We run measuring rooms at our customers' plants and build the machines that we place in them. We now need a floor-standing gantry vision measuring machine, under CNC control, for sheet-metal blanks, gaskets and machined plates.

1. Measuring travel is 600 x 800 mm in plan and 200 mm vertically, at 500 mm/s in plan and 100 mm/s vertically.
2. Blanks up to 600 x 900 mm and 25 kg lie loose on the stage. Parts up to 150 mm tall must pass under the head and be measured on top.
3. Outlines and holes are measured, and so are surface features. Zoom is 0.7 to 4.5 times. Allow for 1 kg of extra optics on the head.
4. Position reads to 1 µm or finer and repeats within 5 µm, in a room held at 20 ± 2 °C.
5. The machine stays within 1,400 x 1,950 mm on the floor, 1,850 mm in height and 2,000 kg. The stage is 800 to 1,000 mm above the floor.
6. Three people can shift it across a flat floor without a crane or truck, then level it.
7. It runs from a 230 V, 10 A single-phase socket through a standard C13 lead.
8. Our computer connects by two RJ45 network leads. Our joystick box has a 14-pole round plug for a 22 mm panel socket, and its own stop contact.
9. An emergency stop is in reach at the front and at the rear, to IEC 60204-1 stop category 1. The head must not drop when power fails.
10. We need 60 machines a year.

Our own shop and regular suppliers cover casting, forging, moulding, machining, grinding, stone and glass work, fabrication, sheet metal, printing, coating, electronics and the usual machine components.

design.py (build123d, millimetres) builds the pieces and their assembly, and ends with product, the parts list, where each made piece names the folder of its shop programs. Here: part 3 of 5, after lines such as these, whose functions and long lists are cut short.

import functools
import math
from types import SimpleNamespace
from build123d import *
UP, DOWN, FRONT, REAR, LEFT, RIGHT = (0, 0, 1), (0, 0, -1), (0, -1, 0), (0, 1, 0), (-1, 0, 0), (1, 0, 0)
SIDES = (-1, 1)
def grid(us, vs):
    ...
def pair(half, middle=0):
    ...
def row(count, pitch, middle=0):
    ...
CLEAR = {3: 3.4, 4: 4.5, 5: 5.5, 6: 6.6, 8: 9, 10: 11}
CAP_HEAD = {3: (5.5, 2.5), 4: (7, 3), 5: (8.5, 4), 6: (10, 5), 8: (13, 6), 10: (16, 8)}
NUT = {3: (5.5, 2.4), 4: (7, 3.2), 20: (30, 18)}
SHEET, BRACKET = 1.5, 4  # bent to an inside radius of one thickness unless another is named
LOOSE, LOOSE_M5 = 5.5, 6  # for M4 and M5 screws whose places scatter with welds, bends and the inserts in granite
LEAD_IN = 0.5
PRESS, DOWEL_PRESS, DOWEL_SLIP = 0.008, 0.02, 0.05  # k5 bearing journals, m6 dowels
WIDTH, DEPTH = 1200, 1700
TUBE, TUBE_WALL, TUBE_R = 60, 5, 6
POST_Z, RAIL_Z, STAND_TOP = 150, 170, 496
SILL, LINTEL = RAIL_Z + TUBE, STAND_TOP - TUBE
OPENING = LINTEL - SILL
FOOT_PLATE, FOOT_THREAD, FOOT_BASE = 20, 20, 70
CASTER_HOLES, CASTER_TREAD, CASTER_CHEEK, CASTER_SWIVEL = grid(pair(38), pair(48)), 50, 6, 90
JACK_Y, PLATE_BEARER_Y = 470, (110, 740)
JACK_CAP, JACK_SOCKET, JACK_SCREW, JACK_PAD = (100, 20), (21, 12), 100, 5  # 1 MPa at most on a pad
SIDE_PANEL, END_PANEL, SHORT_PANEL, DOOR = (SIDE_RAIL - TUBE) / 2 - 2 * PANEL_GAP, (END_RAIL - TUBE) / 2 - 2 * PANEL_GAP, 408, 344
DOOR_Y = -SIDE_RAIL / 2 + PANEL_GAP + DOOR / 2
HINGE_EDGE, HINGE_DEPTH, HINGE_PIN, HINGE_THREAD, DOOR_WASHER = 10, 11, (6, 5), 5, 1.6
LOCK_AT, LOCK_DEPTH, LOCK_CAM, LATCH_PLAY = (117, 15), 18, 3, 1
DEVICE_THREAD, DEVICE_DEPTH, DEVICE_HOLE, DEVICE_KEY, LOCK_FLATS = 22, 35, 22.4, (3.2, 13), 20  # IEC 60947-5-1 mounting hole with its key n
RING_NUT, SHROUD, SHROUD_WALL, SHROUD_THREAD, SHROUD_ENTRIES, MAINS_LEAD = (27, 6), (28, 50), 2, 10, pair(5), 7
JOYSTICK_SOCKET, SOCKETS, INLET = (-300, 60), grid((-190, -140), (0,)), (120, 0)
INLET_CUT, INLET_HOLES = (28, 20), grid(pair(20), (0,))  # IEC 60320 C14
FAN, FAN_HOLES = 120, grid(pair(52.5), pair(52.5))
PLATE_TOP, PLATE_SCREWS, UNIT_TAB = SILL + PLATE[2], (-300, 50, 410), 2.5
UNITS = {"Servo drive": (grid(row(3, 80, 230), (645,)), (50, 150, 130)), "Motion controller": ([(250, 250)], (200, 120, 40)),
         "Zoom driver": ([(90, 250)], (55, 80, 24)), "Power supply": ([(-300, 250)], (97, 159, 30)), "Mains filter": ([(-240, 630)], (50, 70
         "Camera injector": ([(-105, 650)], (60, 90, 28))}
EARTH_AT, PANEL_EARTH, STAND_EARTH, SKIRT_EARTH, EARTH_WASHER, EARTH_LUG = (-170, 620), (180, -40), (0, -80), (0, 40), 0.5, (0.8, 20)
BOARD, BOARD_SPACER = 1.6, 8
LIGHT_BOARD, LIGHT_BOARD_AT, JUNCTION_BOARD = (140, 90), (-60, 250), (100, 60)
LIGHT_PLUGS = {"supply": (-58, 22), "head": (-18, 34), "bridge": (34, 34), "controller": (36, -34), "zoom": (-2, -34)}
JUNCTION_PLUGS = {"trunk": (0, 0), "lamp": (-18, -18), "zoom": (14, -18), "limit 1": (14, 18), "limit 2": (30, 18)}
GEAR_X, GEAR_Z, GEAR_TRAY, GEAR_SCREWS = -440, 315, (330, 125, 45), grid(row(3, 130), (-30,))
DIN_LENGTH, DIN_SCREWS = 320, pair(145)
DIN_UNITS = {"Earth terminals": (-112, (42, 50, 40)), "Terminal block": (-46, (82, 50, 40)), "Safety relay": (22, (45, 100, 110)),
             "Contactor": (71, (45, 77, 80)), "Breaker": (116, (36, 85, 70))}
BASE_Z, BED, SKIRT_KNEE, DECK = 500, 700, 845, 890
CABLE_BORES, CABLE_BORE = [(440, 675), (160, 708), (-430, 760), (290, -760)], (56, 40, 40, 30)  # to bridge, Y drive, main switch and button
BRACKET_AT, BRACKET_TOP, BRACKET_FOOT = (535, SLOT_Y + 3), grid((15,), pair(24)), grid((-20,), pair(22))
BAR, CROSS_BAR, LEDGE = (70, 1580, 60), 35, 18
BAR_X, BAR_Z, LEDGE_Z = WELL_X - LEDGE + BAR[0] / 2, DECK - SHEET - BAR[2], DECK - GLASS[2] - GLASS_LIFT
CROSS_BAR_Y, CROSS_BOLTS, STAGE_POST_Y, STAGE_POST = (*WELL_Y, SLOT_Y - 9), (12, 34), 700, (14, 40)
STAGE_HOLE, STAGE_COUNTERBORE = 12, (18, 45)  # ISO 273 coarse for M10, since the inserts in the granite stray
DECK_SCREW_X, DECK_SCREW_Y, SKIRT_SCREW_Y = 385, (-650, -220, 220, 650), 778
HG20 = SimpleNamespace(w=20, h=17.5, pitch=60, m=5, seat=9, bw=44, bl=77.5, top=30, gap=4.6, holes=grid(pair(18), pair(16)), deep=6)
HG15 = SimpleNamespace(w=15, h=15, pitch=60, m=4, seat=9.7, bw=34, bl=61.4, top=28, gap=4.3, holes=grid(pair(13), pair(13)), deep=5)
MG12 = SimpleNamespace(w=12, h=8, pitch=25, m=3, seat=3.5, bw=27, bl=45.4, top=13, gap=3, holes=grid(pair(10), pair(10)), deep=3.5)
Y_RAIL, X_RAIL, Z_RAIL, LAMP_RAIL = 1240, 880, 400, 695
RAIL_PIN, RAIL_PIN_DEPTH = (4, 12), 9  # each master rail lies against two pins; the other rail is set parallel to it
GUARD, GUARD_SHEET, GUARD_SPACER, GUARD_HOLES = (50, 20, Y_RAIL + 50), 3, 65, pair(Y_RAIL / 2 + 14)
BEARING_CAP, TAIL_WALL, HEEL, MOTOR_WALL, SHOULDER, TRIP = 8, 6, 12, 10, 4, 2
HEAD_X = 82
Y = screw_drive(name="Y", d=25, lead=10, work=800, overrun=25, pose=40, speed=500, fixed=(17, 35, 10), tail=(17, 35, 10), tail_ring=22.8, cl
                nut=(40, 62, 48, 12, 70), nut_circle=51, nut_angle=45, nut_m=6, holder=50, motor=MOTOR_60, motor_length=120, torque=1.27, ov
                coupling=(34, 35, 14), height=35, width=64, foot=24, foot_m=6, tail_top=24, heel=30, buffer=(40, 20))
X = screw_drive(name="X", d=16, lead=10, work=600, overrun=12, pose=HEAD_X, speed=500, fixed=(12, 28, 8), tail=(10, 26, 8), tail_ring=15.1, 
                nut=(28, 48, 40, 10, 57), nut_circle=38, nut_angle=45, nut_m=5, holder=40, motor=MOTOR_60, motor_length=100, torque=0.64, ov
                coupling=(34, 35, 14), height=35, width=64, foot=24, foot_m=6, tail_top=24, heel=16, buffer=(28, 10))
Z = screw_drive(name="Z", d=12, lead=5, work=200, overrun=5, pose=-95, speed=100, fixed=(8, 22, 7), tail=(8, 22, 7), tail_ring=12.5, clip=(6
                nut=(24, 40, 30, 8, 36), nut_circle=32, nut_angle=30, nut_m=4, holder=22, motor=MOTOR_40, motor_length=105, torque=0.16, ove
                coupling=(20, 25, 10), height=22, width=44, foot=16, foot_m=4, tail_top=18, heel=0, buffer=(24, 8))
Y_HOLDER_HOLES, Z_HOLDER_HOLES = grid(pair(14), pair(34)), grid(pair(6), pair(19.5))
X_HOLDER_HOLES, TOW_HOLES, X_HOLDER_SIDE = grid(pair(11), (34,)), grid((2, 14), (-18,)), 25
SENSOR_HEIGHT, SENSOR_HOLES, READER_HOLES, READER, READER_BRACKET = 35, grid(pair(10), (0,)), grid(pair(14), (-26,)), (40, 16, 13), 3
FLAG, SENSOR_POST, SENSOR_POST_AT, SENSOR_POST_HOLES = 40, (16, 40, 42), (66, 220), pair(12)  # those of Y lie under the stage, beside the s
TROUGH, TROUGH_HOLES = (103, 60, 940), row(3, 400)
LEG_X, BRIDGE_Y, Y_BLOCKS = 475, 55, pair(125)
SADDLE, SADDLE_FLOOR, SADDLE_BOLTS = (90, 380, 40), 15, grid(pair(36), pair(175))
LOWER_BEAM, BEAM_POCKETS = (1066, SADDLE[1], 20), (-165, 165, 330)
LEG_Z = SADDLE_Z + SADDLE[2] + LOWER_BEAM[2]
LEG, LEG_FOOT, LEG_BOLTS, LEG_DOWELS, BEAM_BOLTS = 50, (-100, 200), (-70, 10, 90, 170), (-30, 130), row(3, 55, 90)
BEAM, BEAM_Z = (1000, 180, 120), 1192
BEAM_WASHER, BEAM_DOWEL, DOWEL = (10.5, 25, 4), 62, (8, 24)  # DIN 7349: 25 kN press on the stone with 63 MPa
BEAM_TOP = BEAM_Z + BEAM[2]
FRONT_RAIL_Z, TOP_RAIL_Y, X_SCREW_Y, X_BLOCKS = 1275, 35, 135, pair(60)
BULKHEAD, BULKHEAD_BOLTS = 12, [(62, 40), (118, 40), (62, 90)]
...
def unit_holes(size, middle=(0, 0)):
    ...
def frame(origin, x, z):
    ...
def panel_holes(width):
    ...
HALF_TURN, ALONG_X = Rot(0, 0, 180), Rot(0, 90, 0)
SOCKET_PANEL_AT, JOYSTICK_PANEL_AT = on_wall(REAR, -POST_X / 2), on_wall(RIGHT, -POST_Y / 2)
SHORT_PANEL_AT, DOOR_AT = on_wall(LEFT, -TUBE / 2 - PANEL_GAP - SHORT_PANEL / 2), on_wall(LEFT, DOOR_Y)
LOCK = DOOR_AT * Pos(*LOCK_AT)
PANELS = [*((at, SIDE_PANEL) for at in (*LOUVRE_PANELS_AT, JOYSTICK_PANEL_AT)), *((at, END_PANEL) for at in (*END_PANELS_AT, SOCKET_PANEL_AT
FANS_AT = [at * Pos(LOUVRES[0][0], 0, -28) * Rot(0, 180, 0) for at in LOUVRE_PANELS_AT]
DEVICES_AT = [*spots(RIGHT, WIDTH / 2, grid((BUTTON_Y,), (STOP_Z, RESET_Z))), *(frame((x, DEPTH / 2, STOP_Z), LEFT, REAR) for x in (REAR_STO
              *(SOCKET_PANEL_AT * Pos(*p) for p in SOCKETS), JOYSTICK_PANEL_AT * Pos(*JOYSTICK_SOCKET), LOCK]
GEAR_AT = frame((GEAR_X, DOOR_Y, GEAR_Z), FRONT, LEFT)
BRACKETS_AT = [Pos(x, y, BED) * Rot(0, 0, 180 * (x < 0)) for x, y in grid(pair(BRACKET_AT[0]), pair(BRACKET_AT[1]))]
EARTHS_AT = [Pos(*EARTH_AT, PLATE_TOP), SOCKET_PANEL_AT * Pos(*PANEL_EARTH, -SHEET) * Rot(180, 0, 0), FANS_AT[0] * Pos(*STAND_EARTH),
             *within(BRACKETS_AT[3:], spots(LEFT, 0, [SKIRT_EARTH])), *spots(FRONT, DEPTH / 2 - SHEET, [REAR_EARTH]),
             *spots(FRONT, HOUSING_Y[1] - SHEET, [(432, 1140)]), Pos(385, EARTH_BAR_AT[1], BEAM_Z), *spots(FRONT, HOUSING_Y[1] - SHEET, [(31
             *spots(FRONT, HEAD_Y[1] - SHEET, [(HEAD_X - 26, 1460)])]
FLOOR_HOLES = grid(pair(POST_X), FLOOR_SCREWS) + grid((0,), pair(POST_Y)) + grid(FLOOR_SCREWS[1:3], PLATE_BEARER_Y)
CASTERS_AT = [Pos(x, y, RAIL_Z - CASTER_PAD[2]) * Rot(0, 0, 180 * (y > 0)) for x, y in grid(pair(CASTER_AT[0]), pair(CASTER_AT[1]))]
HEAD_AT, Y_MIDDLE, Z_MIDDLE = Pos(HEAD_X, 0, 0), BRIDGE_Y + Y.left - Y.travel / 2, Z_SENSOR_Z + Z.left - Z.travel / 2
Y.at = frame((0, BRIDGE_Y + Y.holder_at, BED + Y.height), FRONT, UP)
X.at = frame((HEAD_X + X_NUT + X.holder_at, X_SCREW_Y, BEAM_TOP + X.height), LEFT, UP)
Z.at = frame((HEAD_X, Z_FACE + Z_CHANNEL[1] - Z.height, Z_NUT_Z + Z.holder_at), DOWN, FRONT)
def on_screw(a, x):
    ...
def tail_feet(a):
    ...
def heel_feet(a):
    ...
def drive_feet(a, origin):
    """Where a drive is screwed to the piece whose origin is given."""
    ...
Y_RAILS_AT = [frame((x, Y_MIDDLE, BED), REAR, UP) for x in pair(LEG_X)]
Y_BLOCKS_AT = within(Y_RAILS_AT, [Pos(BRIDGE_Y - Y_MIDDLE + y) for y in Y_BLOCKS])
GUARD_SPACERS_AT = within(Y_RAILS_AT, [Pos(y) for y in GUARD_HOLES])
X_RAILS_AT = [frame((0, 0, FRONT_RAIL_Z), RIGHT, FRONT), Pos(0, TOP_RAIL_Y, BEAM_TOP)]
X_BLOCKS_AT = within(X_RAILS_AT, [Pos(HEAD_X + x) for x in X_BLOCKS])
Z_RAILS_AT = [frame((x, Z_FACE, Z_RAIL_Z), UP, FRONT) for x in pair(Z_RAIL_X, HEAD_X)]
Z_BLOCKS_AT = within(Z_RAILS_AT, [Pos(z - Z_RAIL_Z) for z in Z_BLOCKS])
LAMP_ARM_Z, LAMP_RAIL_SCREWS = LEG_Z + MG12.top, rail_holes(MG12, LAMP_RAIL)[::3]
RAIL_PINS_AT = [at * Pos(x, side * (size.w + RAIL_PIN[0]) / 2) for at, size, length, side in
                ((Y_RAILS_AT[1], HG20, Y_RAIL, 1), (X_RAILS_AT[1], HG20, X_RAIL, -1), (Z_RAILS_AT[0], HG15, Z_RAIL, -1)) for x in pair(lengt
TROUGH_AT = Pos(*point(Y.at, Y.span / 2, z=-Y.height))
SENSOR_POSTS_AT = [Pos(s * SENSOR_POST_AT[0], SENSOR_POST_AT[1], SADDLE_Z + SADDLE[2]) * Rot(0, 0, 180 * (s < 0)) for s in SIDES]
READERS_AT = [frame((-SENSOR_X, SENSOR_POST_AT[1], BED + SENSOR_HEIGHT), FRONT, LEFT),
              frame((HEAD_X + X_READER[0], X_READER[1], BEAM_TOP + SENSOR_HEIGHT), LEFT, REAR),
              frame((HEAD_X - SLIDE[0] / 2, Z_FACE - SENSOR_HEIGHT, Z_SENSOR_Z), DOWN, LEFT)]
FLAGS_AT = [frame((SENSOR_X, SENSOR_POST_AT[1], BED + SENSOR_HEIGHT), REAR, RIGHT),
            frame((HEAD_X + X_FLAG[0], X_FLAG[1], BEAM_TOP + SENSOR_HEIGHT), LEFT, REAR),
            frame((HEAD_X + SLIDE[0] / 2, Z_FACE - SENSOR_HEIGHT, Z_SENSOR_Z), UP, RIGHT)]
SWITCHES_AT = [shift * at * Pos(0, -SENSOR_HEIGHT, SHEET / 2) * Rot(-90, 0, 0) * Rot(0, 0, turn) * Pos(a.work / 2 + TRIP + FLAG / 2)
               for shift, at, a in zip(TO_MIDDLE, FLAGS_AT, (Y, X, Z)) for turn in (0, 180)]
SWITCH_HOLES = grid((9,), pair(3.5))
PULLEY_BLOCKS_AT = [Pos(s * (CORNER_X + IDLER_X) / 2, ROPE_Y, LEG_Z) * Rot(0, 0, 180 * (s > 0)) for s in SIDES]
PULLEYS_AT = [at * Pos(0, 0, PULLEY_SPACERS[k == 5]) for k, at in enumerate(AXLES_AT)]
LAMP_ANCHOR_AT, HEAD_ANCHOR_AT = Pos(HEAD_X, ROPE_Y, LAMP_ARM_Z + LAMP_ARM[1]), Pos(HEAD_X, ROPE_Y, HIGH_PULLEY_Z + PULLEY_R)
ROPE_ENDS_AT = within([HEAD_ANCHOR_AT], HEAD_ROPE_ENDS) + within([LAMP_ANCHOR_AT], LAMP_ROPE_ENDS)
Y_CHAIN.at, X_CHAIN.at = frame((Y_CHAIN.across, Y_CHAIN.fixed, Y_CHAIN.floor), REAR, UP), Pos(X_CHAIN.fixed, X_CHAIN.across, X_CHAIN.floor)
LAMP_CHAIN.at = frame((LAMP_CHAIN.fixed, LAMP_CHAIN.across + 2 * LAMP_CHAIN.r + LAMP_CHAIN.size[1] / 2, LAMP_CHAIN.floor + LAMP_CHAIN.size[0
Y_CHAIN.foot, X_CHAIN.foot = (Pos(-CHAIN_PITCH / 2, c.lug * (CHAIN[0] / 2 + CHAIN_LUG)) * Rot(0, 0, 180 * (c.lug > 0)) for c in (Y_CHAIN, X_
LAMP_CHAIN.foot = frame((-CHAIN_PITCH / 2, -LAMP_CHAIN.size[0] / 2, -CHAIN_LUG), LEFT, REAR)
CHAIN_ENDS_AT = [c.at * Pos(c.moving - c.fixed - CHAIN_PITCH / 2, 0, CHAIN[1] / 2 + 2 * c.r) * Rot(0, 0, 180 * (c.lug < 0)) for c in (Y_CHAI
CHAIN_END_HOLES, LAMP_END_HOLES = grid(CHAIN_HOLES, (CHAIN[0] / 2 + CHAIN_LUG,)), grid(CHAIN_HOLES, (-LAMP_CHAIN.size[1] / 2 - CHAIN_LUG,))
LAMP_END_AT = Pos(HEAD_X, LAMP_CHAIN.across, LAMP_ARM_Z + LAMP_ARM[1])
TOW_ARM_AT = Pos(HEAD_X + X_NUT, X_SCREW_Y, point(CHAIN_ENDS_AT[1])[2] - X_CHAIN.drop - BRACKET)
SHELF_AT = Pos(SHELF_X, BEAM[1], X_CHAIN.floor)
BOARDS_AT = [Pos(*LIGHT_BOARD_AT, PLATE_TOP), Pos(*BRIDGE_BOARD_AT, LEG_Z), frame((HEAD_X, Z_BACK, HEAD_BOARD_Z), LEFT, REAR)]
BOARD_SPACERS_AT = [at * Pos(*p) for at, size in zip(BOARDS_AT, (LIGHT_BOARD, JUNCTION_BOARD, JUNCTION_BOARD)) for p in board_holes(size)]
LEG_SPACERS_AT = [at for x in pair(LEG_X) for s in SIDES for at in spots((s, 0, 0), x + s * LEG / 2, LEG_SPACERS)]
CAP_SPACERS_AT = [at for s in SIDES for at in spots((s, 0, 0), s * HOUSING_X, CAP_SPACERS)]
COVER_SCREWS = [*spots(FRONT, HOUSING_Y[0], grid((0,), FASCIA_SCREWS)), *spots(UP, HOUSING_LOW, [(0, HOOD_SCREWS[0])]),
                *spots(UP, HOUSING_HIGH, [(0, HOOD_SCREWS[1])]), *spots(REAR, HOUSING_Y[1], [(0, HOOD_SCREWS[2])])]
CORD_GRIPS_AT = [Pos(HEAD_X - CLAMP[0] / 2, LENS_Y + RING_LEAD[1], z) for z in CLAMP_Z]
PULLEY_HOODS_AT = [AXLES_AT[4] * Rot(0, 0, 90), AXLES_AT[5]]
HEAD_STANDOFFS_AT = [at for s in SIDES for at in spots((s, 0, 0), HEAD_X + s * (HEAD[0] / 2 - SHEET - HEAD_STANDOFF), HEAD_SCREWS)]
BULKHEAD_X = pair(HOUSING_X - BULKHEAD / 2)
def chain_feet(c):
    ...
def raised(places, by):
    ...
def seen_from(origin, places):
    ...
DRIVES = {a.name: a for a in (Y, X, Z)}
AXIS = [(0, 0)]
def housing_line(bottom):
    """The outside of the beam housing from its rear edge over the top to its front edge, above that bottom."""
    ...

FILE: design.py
@piece
def make_z_plate():
    origin, (t, h), half = (HEAD_X, Z_FACE, Z_PLATE_Z), Z_PLATE, HEAD[0] / 2 - SHEET - HEAD_STANDOFF
    with BuildPart() as p:
        slab(pair(half), (0, t), (0, h))
        slab(pair(Z_CHANNEL[0] / 2), (0, Z_CHANNEL[1]), (0, h), CUT)
        counterbored(spots(FRONT, 0, grid(SPACER_BOLTS, [z - Z_PLATE_Z for z in SPACER_Z])), 6, t, t - 7)
        dowel_holes(spots(REAR, t, grid(SPACER_DOWELS, [z - Z_PLATE_Z for z in SPACER_Z])), SPACER_DOWEL[0] + DOWEL_SLIP, 11)
        dowel_holes(seen_from(origin, RAIL_PINS_AT[4:]), RAIL_PIN[0] - DOWEL_PRESS, RAIL_PIN_DEPTH + 2)
        tapped(spots(FRONT, 0, grid(pair(Z_RAIL_X), rail_holes(HG15, Z_RAIL, Z_RAIL_Z - Z_PLATE_Z))), 4, 13, blind=True)
        tapped(drive_feet(Z, origin), 4, t - Z_CHANNEL[1])
        tapped(seen_from(origin, within(SWITCHES_AT[4:], spots(UP, 0, SWITCH_HOLES))), 3, 8, blind=True)
        tapped(spots(REAR, t, board_holes(JUNCTION_BOARD, (0, HEAD_BOARD_Z - Z_PLATE_Z))), 3, 8, blind=True)
        for s in SIDES:
            tapped(spots((s, 0, 0), s * half, [(y - Z_FACE, z - Z_PLATE_Z) for y, z in HEAD_SCREWS]), 4, 10, blind=True)
    return p.part


@piece
def make_z_slide():
    origin, (w, t, h), (tongue, step) = (0, 0, SLIDE_Z), SLIDE, SLIDE_TONGUE
    side = [(tongue / 2, 0, 4), (tongue / 2, step, 12), (w / 2, step, 4), (w / 2, h, 4)]
    with BuildPart() as p:
        extrude(outline(Plane.XZ, side + [(-x, z, r) for x, z, r in side[::-1]]), t)
        screws = [(x + u, z + v) for x, z in grid(pair(Z_RAIL_X), Z_BLOCKS) for u, v in HG15.holes] + [(v, Z_NUT_Z + u) for u, v in Z_HOLDER_HOLES]
        counterbored(seen_from(origin, spots(FRONT, -t, screws)), 4, t, 4.2)
        counterbored(seen_from(origin, spots(REAR, 0, grid(CLAMP_FEET, CLAMP_Z))), 5, t, 6)
        for s in SIDES:
            tapped(seen_from(origin, spots((s, 0, 0), s * w / 2, [(HG15.top - SENSOR_HEIGHT, Z_SENSOR_Z + u) for u, _ in SENSOR_HOLES])), 3, 9, blind=True)
            tapped(seen_from(origin, spots((s, 0, 0), s * w / 2, grid((-t / 2,), NOSE_SCREWS))), 4, 8, blind=True)
    return p.part


@piece
def make_lens_clamp():
    reach = SLIDE_BACK - SLIDE[1] - LENS_Y
    with BuildPart() as p:
        slab(pair(CLAMP[0] / 2), (0.5, reach), pair(CLAMP[1] / 2))
        Hole(LENS_D / 2)
        tapped(spots(FRONT, 0.5, grid(CLAMP_BOLTS, (0,))) + spots(REAR, reach, grid(CLAMP_FEET, (0,))), 5, 13, blind=True)
        tapped(spots(LEFT, -CLAMP[0] / 2, [(RING_LEAD[1] + CORD_GRIP[1], 0)]), 3, 8, blind=True)
    return p.part


@piece
def make_cord_grip():
    height, screw_at = CORD_GRIP
    with BuildPart() as p:
        extrude(outline(Plane.XY, [(0, -5), (0, screw_at + 5), (-height, screw_at + 5, 1), (-height, -5, 3)]), 4, both=True)
        holes([Pos(-RING_LEAD[0], 0, 4)], 5, 8)
        holes(spots(LEFT, -height, [(screw_at, 0)]), CLEAR[3], height)
    return p.part


@piece
def make_clamp_cap():
    half = CLAMP[0] / 2
    with BuildPart() as p:
        extrude(outline(Plane.XY, [(-half, -0.5), (-half, -CLAMP_CAP, 2), (half, -CLAMP_CAP, 2), (half, -0.5)]), CLAMP[1] / 2, both=True)
        Hole(LENS_D / 2)
        holes(spots(FRONT, -CLAMP_CAP, grid(CLAMP_BOLTS, (0,))), CLEAR[5], CLAMP_CAP)
    return p.part


@piece
def make_zoom_lens():
    low, high = ZOOM_RING
    with BuildPart() as p:
        bosses([Pos()], LENS_D, LENS_LENGTH)
        bosses([Pos(0, 0, low - 10), Pos(0, 0, high)], 46, 10)
        bosses([Pos(0, 0, LENS_COLLAR[1])], LENS_COLLAR[0], LENS_COLLAR[2])
        revolve(oblong(Plane.XZ, (LENS_D / 2 - RING_GROOVE, LENS_D), pair(2.05, RING_Z + RING_SCREW_Z - LENS_Z), 0.2).faces(), Axis.Z, mode=CUT)  # for the ring light's screws
        slab((15, 56), pair(14), (high, high + 10))
        slab((24, 56), pair(14), (low - 10, high + 25))  # zoom motor
        bosses([Pos(0, 0, LENS_LENGTH)], C_MOUNT[0], 4)
        holes(spots(DOWN, 0, AXIS), 26, 3)
        thread(Pos(0, 0, LENS_LENGTH + 4), C_MOUNT[0], 4, male=True, pitch=C_MOUNT[1])
    return p.part


@piece
def make_zoom_ring():
    with BuildPart() as p:
        Cylinder(23.5, ZOOM_RING[1] - ZOOM_RING[0] - 0.1)
        Hole(LENS_D / 2 + 0.05)
        with PolarLocations(24, 12):
            Hole(1.5)
    return p.part


@piece
def make_camera():
    with BuildPart() as p:
        bosses([Pos()], 28.5, 12)
        extrude(oblong(Plane.XY.offset(12), pair(14.5), pair(14.5), 2), 42)
        slab(pair(8), pair(7), (54, 66))  # RJ45 plug
        tapped(spots(DOWN, 0, AXIS), C_MOUNT[0], 6, pitch=C_MOUNT[1])
    return p.part


RING_SCREWS = [Rot(0, 0, turn) * at for turn in (-30, 90, 210) for at in spots(RIGHT, RING_HUB[0] / 2, [(0, RING_SCREW_Z)])]


@piece
def make_ring_light():
    (d, h), (hub, top), bore = RING_LIGHT, RING_HUB, LENS_D / 2 + 0.05
    with BuildPart() as p:
        revolve(outline(Plane.XZ, [(bore, 13), (d / 2 - 5, 0), (d / 2, 0), (d / 2, h, 3), (hub / 2, h), (hub / 2, top), (bore, top)]).faces(), Axis.Z)
        bosses([Pos(*RING_SOCKET_AT, h / 2)], *RING_SOCKET)  # plug of the lead
        bosses([frame((*RING_SOCKET_AT, h / 2 + 6), UP, (-RING_SOCKET_AT[0], -RING_SOCKET_AT[1], 0))], 10, 12)
        tapped(RING_SCREWS, 4, hub / 2 - bore + 0.5)
    return p.part


# ---------------------------------------------------------------- covers of bridge and head

def leg_cover(earthed):
    """The right-hand cover: its outer face on x = 0, with the rear and the two front faces folded inward."""
    rear, front = LEG_OUTLINE[:2], LEG_OUTLINE[2:]
    corners = inset(rear, setback(90)) + inset(front, setback(90))
    corners[2] = (corners[2][0], rear[1][1] - 1)
    with BuildPart() as p:
        extrude(outline(Plane.YZ, corners), -SHEET)
        for k, gap in ((0, 0), (2, 0.3), (3, 0.3)):
            a, b = Vector(0, *corners[k]), Vector(0, *corners[k + 1])
            flange(edge_at((a + b) / 2, (b - a).normalized().cross(Vector(RIGHT)), LEFT), (b - a).length - gap, 90, LEG_COVER - setback(90))
        holes(spots(RIGHT, 0, [(y, z - LEG_COVER_Z) for y, z in LEG_SPACERS]), CLEAR[4], SHEET)
        if earthed:
            holes(seen_from((LEG_X + LEG_COVER / 2, 0, LEG_COVER_Z), EARTHS_AT[5:6]), CLEAR[4], SHEET)
    return p.part


@piece
def make_leg_cover_right():
    return leg_cover(earthed=True)


@piece
def make_leg_cover_left():
    return mirror(leg_cover(earthed=False), Plane.YZ)


@piece
def make_leg_lid():
    with BuildPart() as p:
        extrude(outline(Plane.YZ, inset(LEG_OUTLINE[:2], SHEET + 0.5) + inset(LEG_OUTLINE[2:], SHEET + 0.5)), SHEET / 2, both=True)
        holes(spots(RIGHT, SHEET / 2, [(y, z - LEG_COVER_Z) for y, z in LEG_SPACERS]), CLEAR[4], SHEET)
    return p.part


@piece
def make_beam_tray():
    front, rear = HOUSING_Y
    with BuildPart() as p:
        extrude(bent_section(Plane.YZ, [(front, FRONT_SLOT[0] - BEAM_Z), (front, -SHEET), (rear - SHEET - 0.5, -SHEET)]), HOUSING_X, both=True)
        for x in pair(LEG_X):  # for leg, rope and cables
            extrude(oblong(Plane.XY, pair(48, x), (-32, rear + 10), 3), -SHEET, mode=CUT)
        holes(spots(UP, 0, TRAY_SCREWS), LOOSE, SHEET)
        holes(seen_from((0, 0, BEAM_Z), EARTHS_AT[6:7]), CLEAR[4], SHEET)
    return p.part


@piece
def make_fascia():
    front, h = HOUSING_Y[0], HOUSING_LOW - FRONT_SLOT[1]
    with BuildPart() as p:
        extrude(bent_section(Plane.YZ, [(TOP_SLOT[0], h), (front, h), (front, setback(90))]), HOUSING_X, both=True)
        flange(edge_at((0, front, setback(90)), DOWN, REAR), BEAM[0] - 2, 90, 6)
        holes(within([Pos(x, 0, -FRONT_SLOT[1]) for x in BULKHEAD_X], COVER_SCREWS[:2]), LOOSE, SHEET)
    return p.part


@piece
def make_beam_hood():
    bottom = BEAM_Z - SHEET
    with BuildPart() as p:
        extrude(bent_section(Plane.YZ, housing_line(bottom)[:4] + [(TOP_SLOT[1], HOUSING_LOW - bottom)]), HOUSING_X, both=True)
        holes(within([Pos(x, 0, -bottom) for x in BULKHEAD_X], COVER_SCREWS[2:]), LOOSE, SHEET)
        holes(seen_from((0, 0, bottom), EARTHS_AT[7:8]), CLEAR[4], SHEET)
    return p.part

@piece
def make_cap_band():
    with BuildPart() as p:
        extrude(bent_section(Plane.YZ, housing_line(END_CAP_Z)), END_CAP / 2, both=True)
    return p.part


def cap_end():
    """The end and the floor of the right-hand cap, welded into its band."""
    a, b, c, d, e, f = inset(housing_line(END_CAP_Z), SHEET)
    with BuildPart() as p:
        extrude(outline(Plane.YZ, [(a[0], setback(90)), (*b, SHEET), (*c, SHEET), (*d, 2 * SHEET), (*e, SHEET), (f[0], setback(90))]), -SHEET)
        flange(edge_at((0, (a[0] + f[0]) / 2, setback(90)), DOWN, LEFT), a[0] - f[0], 90, END_CAP - setback(90))
        holes(spots(RIGHT, 0, [(y, z - END_CAP_Z) for y, z in CAP_SPACERS]), CLEAR[4], SHEET)
    return p.part


@piece
def make_cap_end_right():
    return cap_end()


@piece
def make_cap_end_left():
    return mirror(cap_end(), Plane.YZ)


@piece
def make_head_shell():
    (w, h), (front, rear) = HEAD, HEAD_Y
    with BuildPart() as p:
        extrude(bent_section(Plane.XY, [(-w / 2, rear), (-w / 2, front), (w / 2, front), (w / 2, rear)], r=HEAD_R - SHEET), h)
        extrude(oblong(Plane.YZ, (HEAD_NOTCH[0], 20), (-20, HEAD_NOTCH[1] - HEAD_Z), 3), w, both=True, mode=CUT)
        extrude(oblong(Plane.XZ.offset(-front), pair(SLIDE[0] / 2 + 5), (-20, NOSE_Z + NOSE_HEIGHT + Z.travel - HEAD_Z), 3), -SHEET, mode=CUT)  # for the lens hood
        holes(spots(RIGHT, w / 2, [(y, z - HEAD_Z) for y, z in HEAD_SCREWS]), CLEAR[4], w)
    return p.part


@piece
def make_head_lid():
    half, front, start = HEAD[0] / 2 - SHEET, HEAD_Y[0] + SHEET, HEAD_Y[1] - setback(90)
    with BuildPart() as p:
        extrude(outline(Plane.XY, [(-half, start), (-half, front, HEAD_R - SHEET), (half, front, HEAD_R - SHEET), (half, start)]), -SHEET)
        flange(edge_at((0, start, 0), REAR, DOWN), 2 * half, 90, HEAD_Z + HEAD[1] - HEAD_NOTCH[1] - setback(90))
        holes(seen_from((HEAD_X, 0, HEAD_Z + HEAD[1]), EARTHS_AT[8:]), CLEAR[4], SHEET)
    return p.part


@piece
def make_head_panel():
    """The raised front of the head, bevelled along its sides and top."""
    half, top, lean = BOSS[0] / 2 - setback(45), BOSS[1] - setback(45), math.sqrt(0.5)
    run = BOSS_RISE - 2 * SHEET + SHEET * lean
    with BuildPart() as p:
        slab(pair(half), (0, SHEET), (0, top))
        flange(edge_at((0, 0, top), UP, REAR), 2 * half, 45, run / lean, 2 * (half + run))
        for s in SIDES:
            tip = flange(edge_at((s * half, 0, top / 2), (s, 0, 0), REAR), top, 45, run / lean)
            extrude(outline(tip, [(s * top / 2, -run / lean), (s * (top / 2 + run), 0), (s * top / 2, 0)]), SHEET)  # mitre
    return p.part


@piece
def make_lens_hood():
    half, (front, rear), (span, rise) = SLIDE[0] / 2 + SHEET, NOSE_Y, NOSE_ARCH
    side = [(half - NOSE_BEVEL, front), (half, front + NOSE_BEVEL), (half, SLIDE_BACK)]
    arch = span ** 2 / (8 * rise) + rise / 2
    with BuildPart() as p:
        extrude(bent_section(Plane.XY, [(-x, y) for x, y in side[::-1]] + side), NOSE_HEIGHT)
        extrude(oblong(Plane.YZ, (rear, 0), (-20, SLIDE_Z + SLIDE_TONGUE[1] - NOSE_Z), 3), half, both=True, mode=CUT)
        holes(spots(FRONT, front, [(0, rise - arch)]), 2 * arch, SHEET)
        holes(spots(RIGHT, half, [(SLIDE_BACK - SLIDE[1] / 2, z - NOSE_Z) for z in NOSE_SCREWS]), CLEAR[4], 2 * half)
    return p.part


# ---------------------------------------------------------------- standard parts

@piece
def make_cap_screw(m, length):
    head, key = CAP_HEAD[m]
    with BuildPart() as p:
        bosses([Pos()], head, m)
        Cylinder(m / 2, length, align=UNDER)
        extrude(hexagon(Plane.XY.offset(m), key), -0.55 * m, mode=CUT)
    return p.part


@piece
def make_button_screw(m, length):
    with BuildPart() as p:
        revolve(outline(Plane.XZ, [(0, -length), (m / 2, -length), (m / 2, 0), (0.95 * m, 0), (0.95 * m, 0.1 * m), (0.6 * m, 0.55 * m, m), (0, 0.55 * m)]).faces(), Axis.Z)
        extrude(hexagon(Plane.XY.offset(0.55 * m), 0.625 * m), -0.35 * m, mode=CUT)
    return p.part


@piece
def make_set_screw(m, length):
    with BuildPart() as p:
        Cylinder(m / 2, length, align=UNDER)
        chamfer(p.edges().sort_by(Axis.Z)[0], LEAD_IN)
        extrude(hexagon(Plane.XY, m / 2), -m / 2, mode=CUT)
    return p.part


@piece
def make_jack_screw():
    with BuildPart() as p:
        extrude(hexagon(Plane.XY, NUT[FOOT_THREAD][0]), 12.5)
        Cylinder(FOOT_THREAD / 2, JACK_SCREW, align=UNDER)
        chamfer(p.edges().sort_by(Axis.Z)[0], 0.6)
    return p.part


@piece
def make_nut(m):
    with BuildPart() as p:
        extrude(hexagon(Plane.XY, NUT[m][0]), NUT[m][1])
        Hole(m / 2)
    return p.part


@piece
def make_hex_spacer(m, length):
    with BuildPart() as p:
        extrude(hexagon(Plane.XY, NUT[m][0]), length)
        Cylinder(m / 2, 2 * m, align=UNDER)
        thread(Pos(), m, 2 * m, male=True)
        tapped([Pos(0, 0, length)], m, 2 * m)
    return p.part


@piece
def make_dowel(d, length):
    with BuildPart() as p:
        bosses([Pos()], d, length)
        chamfer(p.edges().filter_by(GeomType.CIRCLE), min(0.6, d / 10))
    return p.part


@piece
def make_beam_washer():
    return ring(*BEAM_WASHER)


@piece
def make_door_washer():
    return ring(6.4, 12, DOOR_WASHER)


# ---------------------------------------------------------------- screws: set, body, kind, and where the heads bear

def on_top(frames, height, points):
    return within(frames, spots(UP, height, points))


SCREWS = {  # all but those of covers and panels are set with medium thread locker
    "casters": ("base", "Cap screw M8x20", within(CASTERS_AT, spots(DOWN, -6, CASTER_HOLES))),
    "panels": ("base", "Button screw M4x8", [at * hole for at, w in (*PANELS, (SHORT_PANEL_AT, SHORT_PANEL)) for hole in panel_holes(w)]),
    "floor": ("base", "Button screw M4x8", spots(DOWN, RAIL_Z - SHEET, FLOOR_HOLES)),
    "guards": ("base", "Button screw M4x8", raised(GUARD_SPACERS_AT, GUARD_SPACER + GUARD_SHEET)),
    "cam": ("latch", "Button screw M4x8", within([LOCK], spots(DOWN, -LOCK_DEPTH - LOCK_CAM, AXIS))),
    "fans": ("base", "Cap screw M4x30", on_top(FANS_AT, 25, FAN_HOLES)),
    "inlet": ("base", "Cap screw M3x10", on_top([SOCKET_PANEL_AT * Pos(*INLET)], 3, INLET_HOLES)),
    "plate": ("base", "Cap screw M5x12", spots(UP, PLATE_TOP, grid(PLATE_SCREWS, PLATE_BEARER_Y))),
    "units": ("base", "Button screw M4x8", spots(UP, PLATE_TOP + UNIT_TAB, [p for places, size in UNITS.values() for at in places for p in unit_holes(size, at)])),
    "top-hat rail": ("base", "Button screw M4x8", on_top([GEAR_AT], 1, grid(DIN_SCREWS, (0,)))),
    "switchgear": ("base", "Cap screw M5x12", spots(RIGHT, TUBE - WIDTH / 2 + BRACKET, [(DOOR_Y + y, SILL + z) for y, z in GEAR_SCREWS])),
    "trough": ("base", "Button screw M4x8", on_top([TROUGH_AT], SHEET, grid((0,), TROUGH_HOLES))),
    "light board": ("base", "Cap screw M3x6", raised(BOARD_SPACERS_AT[:4], BOARD_SPACER + BOARD)),
    "bridge board": ("bridge", "Cap screw M3x6", raised(BOARD_SPACERS_AT[4:8], BOARD_SPACER + BOARD)),
    "head board": ("carriage", "Cap screw M3x6", raised(BOARD_SPACERS_AT[8:], BOARD_SPACER + BOARD)),
    "brackets": ("base", "Cap screw M6x16", on_top(BRACKETS_AT, BRACKET, BRACKET_FOOT)),
    "skirts": ("base", "Button screw M4x8", on_top(BRACKETS_AT, DECK - BED, BRACKET_TOP) + spots(UP, DECK, grid(pair(DECK_SCREW_X), pair(SKIRT_SCREW_Y)))),
    "deck": ("base", "Button screw M4x8", spots(UP, DECK, grid(pair(DECK_SCREW_X), DECK_SCREW_Y))),
    "stage posts": ("base", "Cap screw M10x160", spots(UP, BAR_Z + BAR[2] - STAGE_COUNTERBORE[1], grid(pair(BAR_X), pair(STAGE_POST_Y)))),
    "cross bars": ("base", "Cap screw M6x60", [at for s in SIDES for at in spots((s, 0, 0), s * (BAR_X + BAR[0] / 2 - 25), grid(CROSS_BAR_Y, [BAR_Z + z for z in CROSS_BOLTS]))]),
    "Y rails": ("base", "Cap screw M5x20", on_top(Y_RAILS_AT, HG20.seat, grid(rail_holes(HG20, Y_RAIL), (0,)))),
    "X rails": ("bridge", "Cap screw M5x20", on_top(X_RAILS_AT, HG20.seat, grid(rail_holes(HG20, X_RAIL), (0,)))),
    "Z rails": ("carriage", "Cap screw M4x20", on_top(Z_RAILS_AT, HG15.seat, grid(rail_holes(HG15, Z_RAIL), (0,)))),
    "lamp rail": ("bridge", "Cap screw M3x10", spots(UP, LEG_Z + MG12.seat, grid(LAMP_RAIL_SCREWS, (LAMP_RAIL_Y,)))),
    "saddles": ("bridge", "Cap screw M5x20", on_top(Y_BLOCKS_AT, HG20.top + SADDLE_FLOOR, HG20.holes)),
    "lower beam": ("bridge", "Cap screw M8x25", on_top([Pos(x, BRIDGE_Y) for x in pair(LEG_X)], LEG_Z - 9, SADDLE_BOLTS) + spots(UP, LEG_Z - 9, [(v, BRIDGE_Y + u) for u, v in Y_HOLDER_HOLES])),
    "legs": ("bridge", "Cap screw M10x30", spots(DOWN, LEG_Z - LOWER_BEAM[2] + 11, grid(pair(LEG_X), LEG_BOLTS))),
    "sensor posts": ("bridge", "Cap screw M5x25", on_top(SENSOR_POSTS_AT, LOWER_BEAM[2] - 6, grid((0,), SENSOR_POST_HOLES))),
    "crossbeam": ("bridge", "Cap screw M10x150", spots(UP, BEAM_TOP + BEAM_WASHER[2], grid(pair(LEG_X), BEAM_BOLTS))),
    "bulkheads": ("bridge", "Cap screw M8x25", [at for s in SIDES for at in spots((s, 0, 0), s * HOUSING_X, [(y, BEAM_Z + z) for y, z in BULKHEAD_BOLTS])]),
    "tray": ("bridge", "Button screw M4x8", spots(DOWN, BEAM_Z - SHEET, TRAY_SCREWS)),
    "fascia": ("bridge", "Button screw M4x8", within([Pos(x) for x in BULKHEAD_X], COVER_SCREWS[:2])),
    "hood": ("bridge", "Button screw M4x8", within([Pos(x) for x in BULKHEAD_X], COVER_SCREWS[2:])),
    "caps": ("bridge", "Button screw M4x8", raised(CAP_SPACERS_AT, CAP_SPACER + SHEET)),
    "leg covers": ("bridge", "Button screw M4x8", raised(LEG_SPACERS_AT, LEG_SPACER + SHEET)),
    "shelf": ("bridge", "Cap screw M5x12", within([SHELF_AT], spots(REAR, SHELF[2], grid(SHELF_SCREWS, (-20,))))),
    "Y chain": ("base", "Cap screw M4x12", within([Y_CHAIN.at], raised(chain_feet(Y_CHAIN), 4))),
    "Y chain end": ("bridge", "Cap screw M4x12", on_top(CHAIN_ENDS_AT[:1], 4 - Y_CHAIN.drop, CHAIN_END_HOLES)),
    "X chain": ("bridge", "Cap screw M4x10", within([X_CHAIN.at], raised(chain_feet(X_CHAIN), 4))),
    "X chain end": ("carriage", "Cap screw M4x10", on_top(CHAIN_ENDS_AT[1:], 4 - X_CHAIN.drop, CHAIN_END_HOLES)),
    "lamp chain": ("bridge", "Cap screw M4x12", within([LAMP_CHAIN.at], raised(chain_feet(LAMP_CHAIN), 4))),
    "lamp chain end": ("lamp", "Cap screw M4x10", on_top([LAMP_END_AT], 4, LAMP_END_HOLES)),
    "earth bar": ("bridge", "Cap screw M4x12", on_top([Pos(*EARTH_BAR_AT, X_CHAIN.floor)], EARTH_BAR[2], grid(EARTH_BAR_HOLES, (0,)))),
    "tow arm": ("carriage", "Cap screw M4x10", on_top([TOW_ARM_AT * HALF_TURN], BRACKET, TOW_HOLES)),
    "pulley blocks": ("bridge", "Button screw M4x40", on_top(PULLEY_BLOCKS_AT, PULLEY_BLOCK[2], grid(PULLEY_BLOCK_HOLES, (0,)))),
    "pulley guards": ("bridge", "Button screw M4x8", on_top(PULLEY_BLOCKS_AT, SHEET, PULLEY_GUARD_HOLES)),
    "pulley hoods": ("bridge", "Button screw M4x8", on_top(PULLEY_HOODS_AT, HOOD_LUG[1], HOOD_LUGS)),
    **{f"axle {k + 1}": ("bridge", f"Cap screw M5x{length}", raised([PULLEYS_AT[k]], PULLEY_BEARING[2])) for k, length in enumerate((16, 16, 16, 16, 16, 35))},
    "lamp arm": ("lamp", "Cap screw M3x8", on_top([Pos(HEAD_X, LAMP_RAIL_Y, LAMP_ARM_Z)], LAMP_ARM[1], MG12.holes)),
    "backlight": ("lamp", "Cap screw M3x10", within([HEAD_AT], spots(DOWN, LAMP_ARM_Z, grid(LAMP_HOLES, (LENS_Y,))))),
    "lamp anchor": ("lamp", "Cap screw M4x16", on_top([LAMP_ANCHOR_AT], LAMP_ANCHOR[2] - 5, grid(ANCHOR_HOLES, (0,)))),
    "head anchor": ("carriage", "Cap screw M4x20", within([HEAD_AT], spots(FRONT, CARRIAGE_FACE + 6, grid(ANCHOR_HOLES, (HIGH_PULLEY_Z + PULLEY_R,))))),
    "carriage plate": ("carriage", "Cap screw M5x16", on_top(X_BLOCKS_AT[:2], HG20.top + CARRIAGE[1] - 7, HG20.holes)),
    "carriage top": ("carriage", "Cap screw M5x16", on_top(X_BLOCKS_AT[2:], HG20.top + TOP_PLATE - 5, HG20.holes)),
    "carriage corner": ("carriage", "Cap screw M6x25", within([HEAD_AT], spots(FRONT, CARRIAGE_FACE + 7, grid(CORNER_BOLTS, (BEAM_TOP + HG20.top + TOP_PLATE / 2,))))),
    "X nut housing": ("carriage", "Cap screw M6x20", on_top([HEAD_AT], BEAM_TOP + HG20.top + TOP_PLATE - 7, [(X_NUT + x, X_SCREW_Y - y) for x, y in X_HOLDER_HOLES])),
    "Z plate": ("carriage", "Cap screw M6x60", within([HEAD_AT], spots(FRONT, Z_BACK - 7, grid(SPACER_BOLTS, SPACER_Z)))),
    "head cover": ("carriage", "Button screw M4x8", raised(HEAD_STANDOFFS_AT, HEAD_STANDOFF + SHEET)),
    "slide": ("slide", "Cap screw M4x12", on_top(Z_BLOCKS_AT, HG15.top + SLIDE[1] - 4.2, HG15.holes)),
    "Z nut housing": ("slide", "Cap screw M4x16", within([HEAD_AT], spots(FRONT, SLIDE_BACK - SLIDE[1] + 4.2, [(v, Z_NUT_Z + u) for u, v in Z_HOLDER_HOLES]))),
    "lens clamps": ("slide", "Cap screw M5x16", within([HEAD_AT], spots(REAR, SLIDE_BACK - 6, grid(CLAMP_FEET, CLAMP_Z)))),
    "clamp caps": ("slide", "Cap screw M5x35", within([HEAD_AT], spots(FRONT, LENS_Y - CLAMP_CAP, grid(CLAMP_BOLTS, CLAMP_Z)))),
    "cord grips": ("slide", "Cap screw M3x16", within(CORD_GRIPS_AT, spots(LEFT, -CORD_GRIP[0], [(CORD_GRIP[1], 0)]))),
    "lens hood": ("slide", "Button screw M4x8", [HEAD_AT * at for s in SIDES for at in spots((s, 0, 0), s * (SLIDE[0] / 2 + SHEET), grid((SLIDE_BACK - SLIDE[1] / 2,), NOSE_SCREWS))]),
}
LINKS = ["base", "bridge", "carriage", "slide"]
for k, (a, housing, tail, flange_screw, motor_screw) in enumerate(((Y, "M6x25", "M6x70", "M6x25", "M5x16"), (X, "M6x25", "M6x70", "M5x20", "M5x16"), (Z, "M4x16", "M4x50", "M4x16", "M4x16"))):
    fixed, moving = LINKS[k:k + 2]
    SCREWS.update({
        f"{a.name} housing": (fixed, f"Cap screw {housing}", on_top([a.at], a.floor - a.height, a.feet)),
        f"{a.name} tail": (fixed, f"Cap screw {tail}", on_top([a.at], a.tail_top, tail_feet(a))),
        f"{a.name} heel": (fixed, f"Cap screw {housing}", on_top([a.at], HEEL - a.height, heel_feet(a))),
        f"{a.name} cap": (fixed, "Cap screw M4x12", on_top([on_screw(a, 0)], BEARING_CAP - 4.5, a.cap_holes)),
        f"{a.name} motor": (fixed, f"Cap screw {motor_screw}", within([a.at], spots(LEFT, -a.length - 7, a.motor_holes))),
        f"{a.name} nut": (moving, f"Cap screw {flange_screw}", within([a.at], spots(LEFT, a.nut_at, a.nut_holes))),
        f"{a.name} switches": (fixed, "Cap screw M3x8", on_top(SWITCHES_AT[2 * k:2 * k + 2], 3, SWITCH_HOLES)),
        f"{a.name} sensors": (moving, "Cap screw M3x8", on_top([READERS_AT[k]], READER_BRACKET, SENSOR_HOLES) + on_top([FLAGS_AT[k]], SHEET, SENSOR_HOLES)),
        f"{a.name} read head": (moving, "Cap screw M3x16", on_top([READERS_AT[k]], READER_BRACKET + READER[2], READER_HOLES)),
    })


def places_of(kind):
    return [at for _, screw, places in SCREWS.values() if screw == kind for at in places]


def each(name, first, last=None):
    """The names of copies 1 to first, or first to last."""
    return [f"{name}-{k}" for k in (range(first, last + 1) if last else range(1, first + 1))]


def screws_of(name):
    kind, sets = SCREWS[name][1], list(SCREWS)
    before = sum(len(SCREWS[s][2]) for s in sets[:sets.index(name)] if SCREWS[s][1] == kind)
    return each(kind, before + 1, before + len(SCREWS[name][2]))


def screws_on(body):
    return [copy for name in SCREWS if SCREWS[name][0] == body for copy in screws_of(name)]


# ---------------------------------------------------------------- steps of assembly

def put(way, travel, *copies):
    return {"put": list(copies), "from": [round(v, 4) for v in way], "travel": travel}


def lead(path, *copies):
    return {"put": list(copies), "path": path}


def group(name, first, *steps):
    return {"group": name, "steps": [{"put": first}, *steps]}


def way_of(place, x=0, y=0, z=0):
    return tuple(round(b - a, 3) + 0 for a, b in zip(point(place), point(place, x, y, z)))


def fit(copies, places, travel):
    """Each copy comes in along its own axis: one step for each direction."""
    ways = {}
    for copy, place in zip(copies, places):
        ways.setdefault(way_of(place, z=1), []).append(copy)
    return [put(way, travel, *names) for way, names in ways.items()]


def screw(*sets):
    return [step for name in sets for step in fit(screws_of(name), SCREWS[name][2], int(SCREWS[name][1].split("x")[1]) + 28)]


def drive_steps(k, a):
    """A ball screw drive is built on the bench, then set on its seat."""
    n, tail, motor = a.name, way_of(a.at, x=1), way_of(a.at, x=-1)
    return [group(f"{n} drive", [f"{n} ball screw-1", f"{n} ball nut-1"],
                  put(tail, a.span, f"{n} nut housing-1"), *screw(f"{n} nut"),
                  put(motor, 90, f"{n} buffer-1"), put(motor, 80, f"{n} bearing cap-1"),
                  *(put(motor, 70, f"{n} bearing inner-{b}", f"{n} bearing outer-{b}") for b in (1, 2)),
                  put(motor, 70, f"{n} drive housing-1"), *fit(screws_of(f"{n} cap"), SCREWS[f"{n} cap"][2], 25),
                  put(motor, 90, f"{n} lock nut-1"), put(motor, 70, f"{n} coupling-1"),
                  put(motor, 50, f"{n} motor-1", f"{n} motor shaft-1"), *screw(f"{n} motor"),
                  put(tail, 50, f"{n} buffer-2"), put(tail, 40, f"{n} tail block-1"), put(tail, 30, f"{n} tail inner-1", f"{n} tail outer-1"),
                  put(way_of(a.at, z=1), 50, f"{n} clip-1")),
            put(way_of(a.at, z=1), 150, f"@{n} drive"), *screw(f"{n} housing", f"{n} tail", f"{n} heel"),
            put(way_of(a.at, z=1), 80, f"{n} scale-1", *each("Limit switch", 2 * k + 1, 2 * k + 2)), *screw(f"{n} switches")]


def guide_steps(n, rails, length):
    """The rails are screwed down, the master against its pins, then the blocks run on from one end."""
    pin = 2 * list(DRIVES).index(n)
    return [*fit(each("Rail pin", pin + 1, pin + 2), RAIL_PINS_AT[pin:], 20), *fit(each(f"{n} rail", 2), rails, 30), *screw(f"{n} rails"),
            *(put(way_of(rails[0], x=1), length, f"{n} block-{k}", f"{n} block-{k + 2}") for k in (1, 2))]


def sensor_steps(k, a):
    return [*fit([f"Reader bracket-{k + 1}", f"Flag-{k + 1}"], [READERS_AT[k], FLAGS_AT[k]], 20), *screw(f"{a.name} sensors"),
            *fit([f"Read head-{k + 1}"], [READERS_AT[k]], 20), *screw(f"{a.name} read head")]


def pulley_steps(k):
    way = way_of(PULLEYS_AT[k - 1], z=1)
    return [group(f"pulley {k}", [f"Pulley-{k}"], put(way, 15, f"Pulley inner-{k}", f"Pulley outer-{k}")),
            put(way, 20, "Long pulley spacer-1" if k == 6 else f"Short pulley spacer-{k}"), put(way, 20, f"@pulley {k}"), *screw(f"axle {k}")]


def earth_set(k):
    return [f"Earth stud-{k + 1}", f"Lock washer-{k + 1}", f"Earth lug-{k + 1}", f"Nut M4-{k + 7}"]


def earth_steps(k):
    stud, *stack = earth_set(k)
    return [put(way_of(EARTHS_AT[k], z=-1), 20, stud), *(put(way_of(EARTHS_AT[k], z=1), 30, copy) for copy in stack)]


def board_steps(k, board, screws):
    way = way_of(BOARDS_AT[k], z=1)
    return [put(way, 20, *each("Board spacer", 4 * k + 1, 4 * k + 4)), put(way, 30, board), *screw(screws)]


# ---------------------------------------------------------------- cables and ropes

POWER, MOTOR, SIGNAL, DATA, EARTH = "black rubber", "orange rubber", "grey rubber", "blue rubber", "green rubber"
LAYER, BUNDLE_R, UNDER_LIP, RISER_Y, OVER_HEAD, LOOP_TOPS, LOOP = 6, 30, 14, sum(TOP_SLOT) / 2, 1585, row(3, 15, 1370), [(-175, 1235, 40), (-255, 1235, 40)]
# Chain cables lie in two layers with a shelf between them, and bend to 7.5 diameters or more: diameter, sheath, place across the chain, layer
RIDERS = {"X motor": (9, MOTOR, 14.5, LAYER), "Z motor": (9, MOTOR, 4.5, LAYER), "head trunk": (8, SIGNAL, -5, LAYER), "earth": (4, EARTH, -12, LAYER),
          "X scale": (4.5, SIGNAL, 15, -LAYER), "camera": (6, DATA, 7, -LAYER), "Z scale": (4.5, SIGNAL, 0, -LAYER), "Y scale": (4.5, SIGNAL, -8, -LAYER),
          "bridge trunk": (5, SIGNAL, -15, -LAYER)}
CARRIAGE_LANES = {"earth": -17, "Z scale": -11.5, "camera": -5, "head trunk": 3.5, "Z motor": 13.5, "X scale": 25}


def cable(d, finish, *runs):
    """Each run is a body and its corners (x, y, z) or (x, y, z, radius); corners are rounded to 3.3 diameters if no radius is given."""
    corners = [(body, Vector(*c[:3]), c[3] if len(c) > 3 else 3.3 * d) for body, *points in runs for c in points]
    corners = corners[:1] + [b for a, b in zip(corners, corners[1:]) if (b[1] - a[1]).length > 0.5]
    ways = [(b[1] - a[1]).normalized() for a, b in zip(corners, corners[1:])]
    through = [(*corners[0][:2], ways[0])]
    for (body, at, r), before, after in zip(corners[1:], ways, ways[1:]):
        reach = r * math.tan(math.radians(before.get_angle(after) / 2))
        for spot, way in ((at - before * reach, before), (at + after * reach, after)):
            if (spot - through[-1][1]).length > 0.5:
                through.append((body, spot, way))
    through.append((*corners[-1][:2], ways[-1]))
    return {"d": d, "finish": finish, "through": [[body, [round(v, 2) for v in at], [round(v, 3) for v in way]] for body, at, way in through]}


def over(at, z):
    return (*at[:2], z)


# A cable's end is a list of points, from its terminal outward

def terminal(name, end, across=0, copy=0):
    """On top of a unit of the electrical plate, at its front (-1) or rear (1) end."""
    places, (_, d, h) = UNITS[name]
    return [(places[copy][0] + across, places[copy][1] + end * (d / 2 - 12), PLATE_TOP + h + 8)]


def rail_terminal(name, end, across=0, tier=0):
    """On the top (1) or the underside (-1) of a unit of the switchgear."""
    x, (_, d, h) = DIN_UNITS[name]
    return [point(GEAR_AT, x + across, end * d / 2, h - 26 - 30 * tier)]


def plug(board, name, above=0):
    return [point(BOARDS_AT[board], *(JUNCTION_PLUGS if board else LIGHT_PLUGS)[name], BOARD_SPACER + BOARD + z) for z in (0, above)]


def behind(back, reach):
    return [point(back), point(back, z=-reach)]

def to_bore(k, dx, dy, start):
    return [*start, (CABLE_BORES[k][0] + dx, CABLE_BORES[k][1] + dy, start[-1][2])]


def round_tray(start):
    (x, y, _), front = start[0], DOOR_Y - GEAR_TRAY[0] / 2 - 14
    return [*start, *((*at, SILL + 15) for at in ((x, y), (x, front), (UNITS["Power supply"][0][0][0] - 25, front)))]


def in_cabinet(d, z, start, end):
    """Along x and then along y at height z."""
    a, b = start[-1], end[-1]
    corner = [(b[0], a[1], z)] if min(abs(a[0] - b[0]), abs(a[1] - b[1])) > 7 * d else []
    return [*start, over(a, z), *corner, over(b, z), *end[::-1]]


def wire(d, finish, z, start, end):
    return cable(d, finish, ("base", *in_cabinet(d, z, start, end)))


def chain_bend(c, layer):
    """The two corners (along, z, radius) of a cable that lies so far outside a chain's middle line."""
    r, middle = c.r + layer, c.floor + CHAIN[1] / 2 + c.r
    return [(c.bend - r, z, r) for z in pair(r, middle)]


def at_leg(name):
    _, _, lane, layer = RIDERS[name]
    return (LEG_X + layer, X_CHAIN.across + lane, chain_bend(Y_CHAIN, layer)[1][1] - UNDER_LIP)


def to_bridge(name, z, start, *onward):
    """Across the cabinet, up through the granite, along the Y chain and under the skirt's lip to the foot of the right leg."""
    d, finish, lane, layer = RIDERS[name]
    x, y, side, (low, high) = CABLE_BORES[0][0] + layer, CABLE_BORES[0][1] + lane, Y_CHAIN.across + lane, chain_bend(Y_CHAIN, layer)
    return cable(d, finish, ("base", *in_cabinet(d, z, [(x, y, low[1], BUNDLE_R)], start)[::-1], (side, y, low[1], BUNDLE_R), (side, *low), (side, *high)),
                 ("bridge", (side, Y_CHAIN.moving + 10, high[1]), (side, *at_leg(name)[1:], BUNDLE_R)), *onward)


def up_leg(name, z):
    return ("bridge", (*at_leg(name), BUNDLE_R), (*over(at_leg(name), z), BUNDLE_R))


def to_carriage(name):
    """Along the X chain, and forward over the X screw."""
    x, y, (low, high) = HEAD_X + CARRIAGE_LANES[name], at_leg(name)[1], chain_bend(X_CHAIN, -RIDERS[name][3])
    return ("bridge", *((along, y, z, r) for along, z, r in (low, high))), ("carriage", (x, y, high[1], BUNDLE_R), over((x, READER_LEADS[1][1]), high[1]))


def to_slot(name):
    """Under the hood to its slot."""
    return ("carriage", *((HEAD_X + CARRIAGE_LANES[name], y, HOUSING_LOW - 15) for y in (HOUSING_STEP[0] - 5, RISER_Y)))


def shelf_level(name):
    return chain_bend(X_CHAIN, -RIDERS[name][3])[0][1]


def to_head(name, z, start, top, *onward):
    return to_bridge(name, z, start, up_leg(name, shelf_level(name)), *to_carriage(name), to_slot(name), ("carriage", (HEAD_X + CARRIAGE_LANES[name], RISER_Y, top)), *onward)


def head_loop(x, y, top, end):
    """Over the Z plate and down into a hanging loop that takes up the slide's travel."""
    return ("carriage", (x, y, OVER_HEAD), (x, LOOP[0][0], OVER_HEAD), *((x, *c) for c in LOOP)), ("slide", (x, LOOP[1][0], top), over(end[-1], top), *end[::-1])


def rope(s):
    """From the carriage round two corner pulleys and the far reversing pulley to the lamp, which so moves with the camera."""
    y, r = ROPE_Y - s * ROPE_OFFSET, PULLEY_R
    return cable(ROPE, "stainless steel", ("carriage", point(ROPE_ENDS_AT[s > 0], z=18)),
                 ("bridge", (s * (CORNER_X + r), y, HIGH_PULLEY_Z + r, r), (s * (CORNER_X + r), y, LOW_PULLEY_Z - r, r),
                  (-s * (IDLER_X + r), y, LOW_PULLEY_Z - r, r), (-s * (IDLER_X + r), y, LOW_PULLEY_Z + r, r)), ("lamp", point(ROPE_ENDS_AT[2 + (s < 0)], z=18)))


BACKS, INLET_BACK, PANEL_Z = raised(DEVICES_AT, -DEVICE_DEPTH), SOCKET_PANEL_AT * Pos(*INLET, -25), SILL + OPENING / 2
SWITCH_LEADS = [point(at, -3.5, 0, 4) for at in SWITCHES_AT]
READER_LEADS = [point(at, -READER[0] / 2, READER_HOLES[0][1], READER_BRACKET + READER[2] / 2) for at in READERS_AT]
MOTORS_AT = [a.at * Pos(-a.length) * Rot(180 * (a is X), 0, 0) for a in (Y, X, Z)]
MOTOR_PLUGS = [point(at, 45 - a.motor_length, a.motor[0] / 2 + 12) for at, a in zip(MOTORS_AT, (Y, X, Z))]
CAMERA_PLUG, ZOOM_PLUG = [(HEAD_X, LENS_Y, LENS_Z + LENS_LENGTH + 66)], [(HEAD_X + 45, LENS_Y, LENS_Z + ZOOM_RING[1] + 25)]
RING_PLUG = [*(point(Pos(HEAD_X, LENS_Y, RING_Z + RING_LIGHT[1] / 2), *RING_SOCKET_AT, RING_SOCKET[1] + z) for z in (0, 25)), point(CORD_GRIPS_AT[0], -RING_LEAD[0], z=-20)]
LUGS = [at * Pos(9, 0, EARTH_WASHER + EARTH_LUG[1]) * Rot(180, 0, 0) for at in EARTHS_AT]
EARTH_RAIL = [rail_terminal("Earth terminals", 1, x) for x in row(7, 5)]
BAR_WAYS = [(EARTH_BAR_AT[0] + x, EARTH_BAR_AT[1], X_CHAIN.floor + 2) for x in EARTH_WAYS]
# Loops in their earth leads let the hood and the head cover lift clear with the leads fitted
HOOD_LEAD, HEAD_LEAD = behind(LUGS[7], 16), behind(LUGS[8], 16)
HOOD_SLACK_X, HOOD_SLACK_Z, HEAD_SLACK_X, HEAD_SLACK_Y, HEAD_SLACK_Z = 140, 1270, pair(80, HEAD_X), -22, (1445, 1630)
HOOD_SLACK = [(HOOD_SLACK_X, *HOOD_LEAD[1][1:]), (HOOD_SLACK_X, HOOD_LEAD[1][1], HOOD_SLACK_Z), over(HOOD_LEAD[1], HOOD_SLACK_Z)]
HEAD_SLACK = [*((x, RISER_Y, HEAD_SLACK_Z[0]) for x in (HEAD_X + CARRIAGE_LANES["earth"], HEAD_SLACK_X[0])),
              *((x, HEAD_SLACK_Y, HEAD_SLACK_Z[1]) for x in HEAD_SLACK_X), (HEAD_SLACK_X[1], *HEAD_LEAD[1][1:])]
LAMP_LEAD_X, LAMP_LEAD_Z, ON_BEAM, BEHIND_LEG = HEAD_X + 36, LEG_Z + LAMP_CHAIN.size[0] / 2, BEAM_TOP + 2.5, LEG_FOOT[1] + 5

CABLES = [
    rope(-1), rope(1),
    # 230 V
    wire(MAINS_LEAD, POWER, PANEL_Z, behind(INLET_BACK, 20), to_bore(2, 5, 0, [point(BACKS[3], SHROUD_ENTRIES[0])])),
    wire(MAINS_LEAD, POWER, 315, to_bore(2, -5, 0, [point(BACKS[3], SHROUD_ENTRIES[1])]), terminal("Mains filter", 1)),
    wire(7, POWER, 385, rail_terminal("Breaker", 1), terminal("Mains filter", -1)),
    wire(6, POWER, 300, round_tray(rail_terminal("Breaker", -1, 10, 1)), terminal("Power supply", -1, -25)),
    wire(7, POWER, SILL + 15, rail_terminal("Breaker", -1), rail_terminal("Contactor", -1, -5)),
    wire(7, POWER, 430, rail_terminal("Contactor", 1), terminal("Servo drive", 1, -14)),
    *(wire(7, POWER, z, terminal("Servo drive", -1, 6, k), terminal("Servo drive", 1, -14, k + 1)) for k, z in enumerate((420, 410))),
    # earth
    *(wire(3, EARTH, z, way, end) for way, (z, end) in zip(EARTH_RAIL[1:], (
        (355, behind(LUGS[2], 40)), (380, behind(LUGS[1], 40)), (360, to_bore(2, 13, -5, behind(LUGS[4], 28))), (365, behind(INLET_BACK * Pos(-8, 6), 30)),
        (360, [point(LUGS[0])]), (405, to_bore(0, -18, 0, behind(LUGS[3], 90)))))),
    wire(3, EARTH, SILL + 40, rail_terminal("Terminal block", -1, -35), rail_terminal("Earth terminals", -1)),
    to_bridge("earth", 375, EARTH_RAIL[0], up_leg("earth", 1305), ("bridge", over(BAR_WAYS[1], 1305), BAR_WAYS[1])),
    *(cable(3, EARTH, ("bridge", *start, over(start[-1], z), over(BAR_WAYS[k], z), BAR_WAYS[k]))
      for k, z, start in ((2, HOOD_SLACK_Z, HOOD_LEAD + HOOD_SLACK), (3, 1265, behind(LUGS[5], 40)), (4, 1255, [point(LUGS[6])]))),
    cable(4, EARTH, ("bridge", BAR_WAYS[0], over(BAR_WAYS[0], 1265), (230, at_leg("earth")[1], shelf_level("earth"))), *to_carriage("earth"), to_slot("earth"),
          ("carriage", *HEAD_SLACK, *HEAD_LEAD[::-1])),
    # 24 V, with its minus earthed
    *(wire(d, POWER, z, rail_terminal("Terminal block", 1, x), end) for x, (d, z, end) in zip(row(5, 15), (
        (3, 350, behind(FANS_AT[0] * Pos(40, 50, 25) * Rot(180, 0, 0), 20)), (5, 370, terminal("Power supply", -1, 20)), (4, 360, plug(0, "supply")),
        (4, 360, terminal("Motion controller", -1, -40)), (3, 360, behind(FANS_AT[1] * Pos(40, 50, 25) * Rot(180, 0, 0), 20))))),
    wire(4, POWER, SILL + 15, rail_terminal("Terminal block", -1, 25), rail_terminal("Safety relay", -1, 0, 2)),
    wire(4, POWER, 310, terminal("Power supply", -1, 32), terminal("Camera injector", -1)),
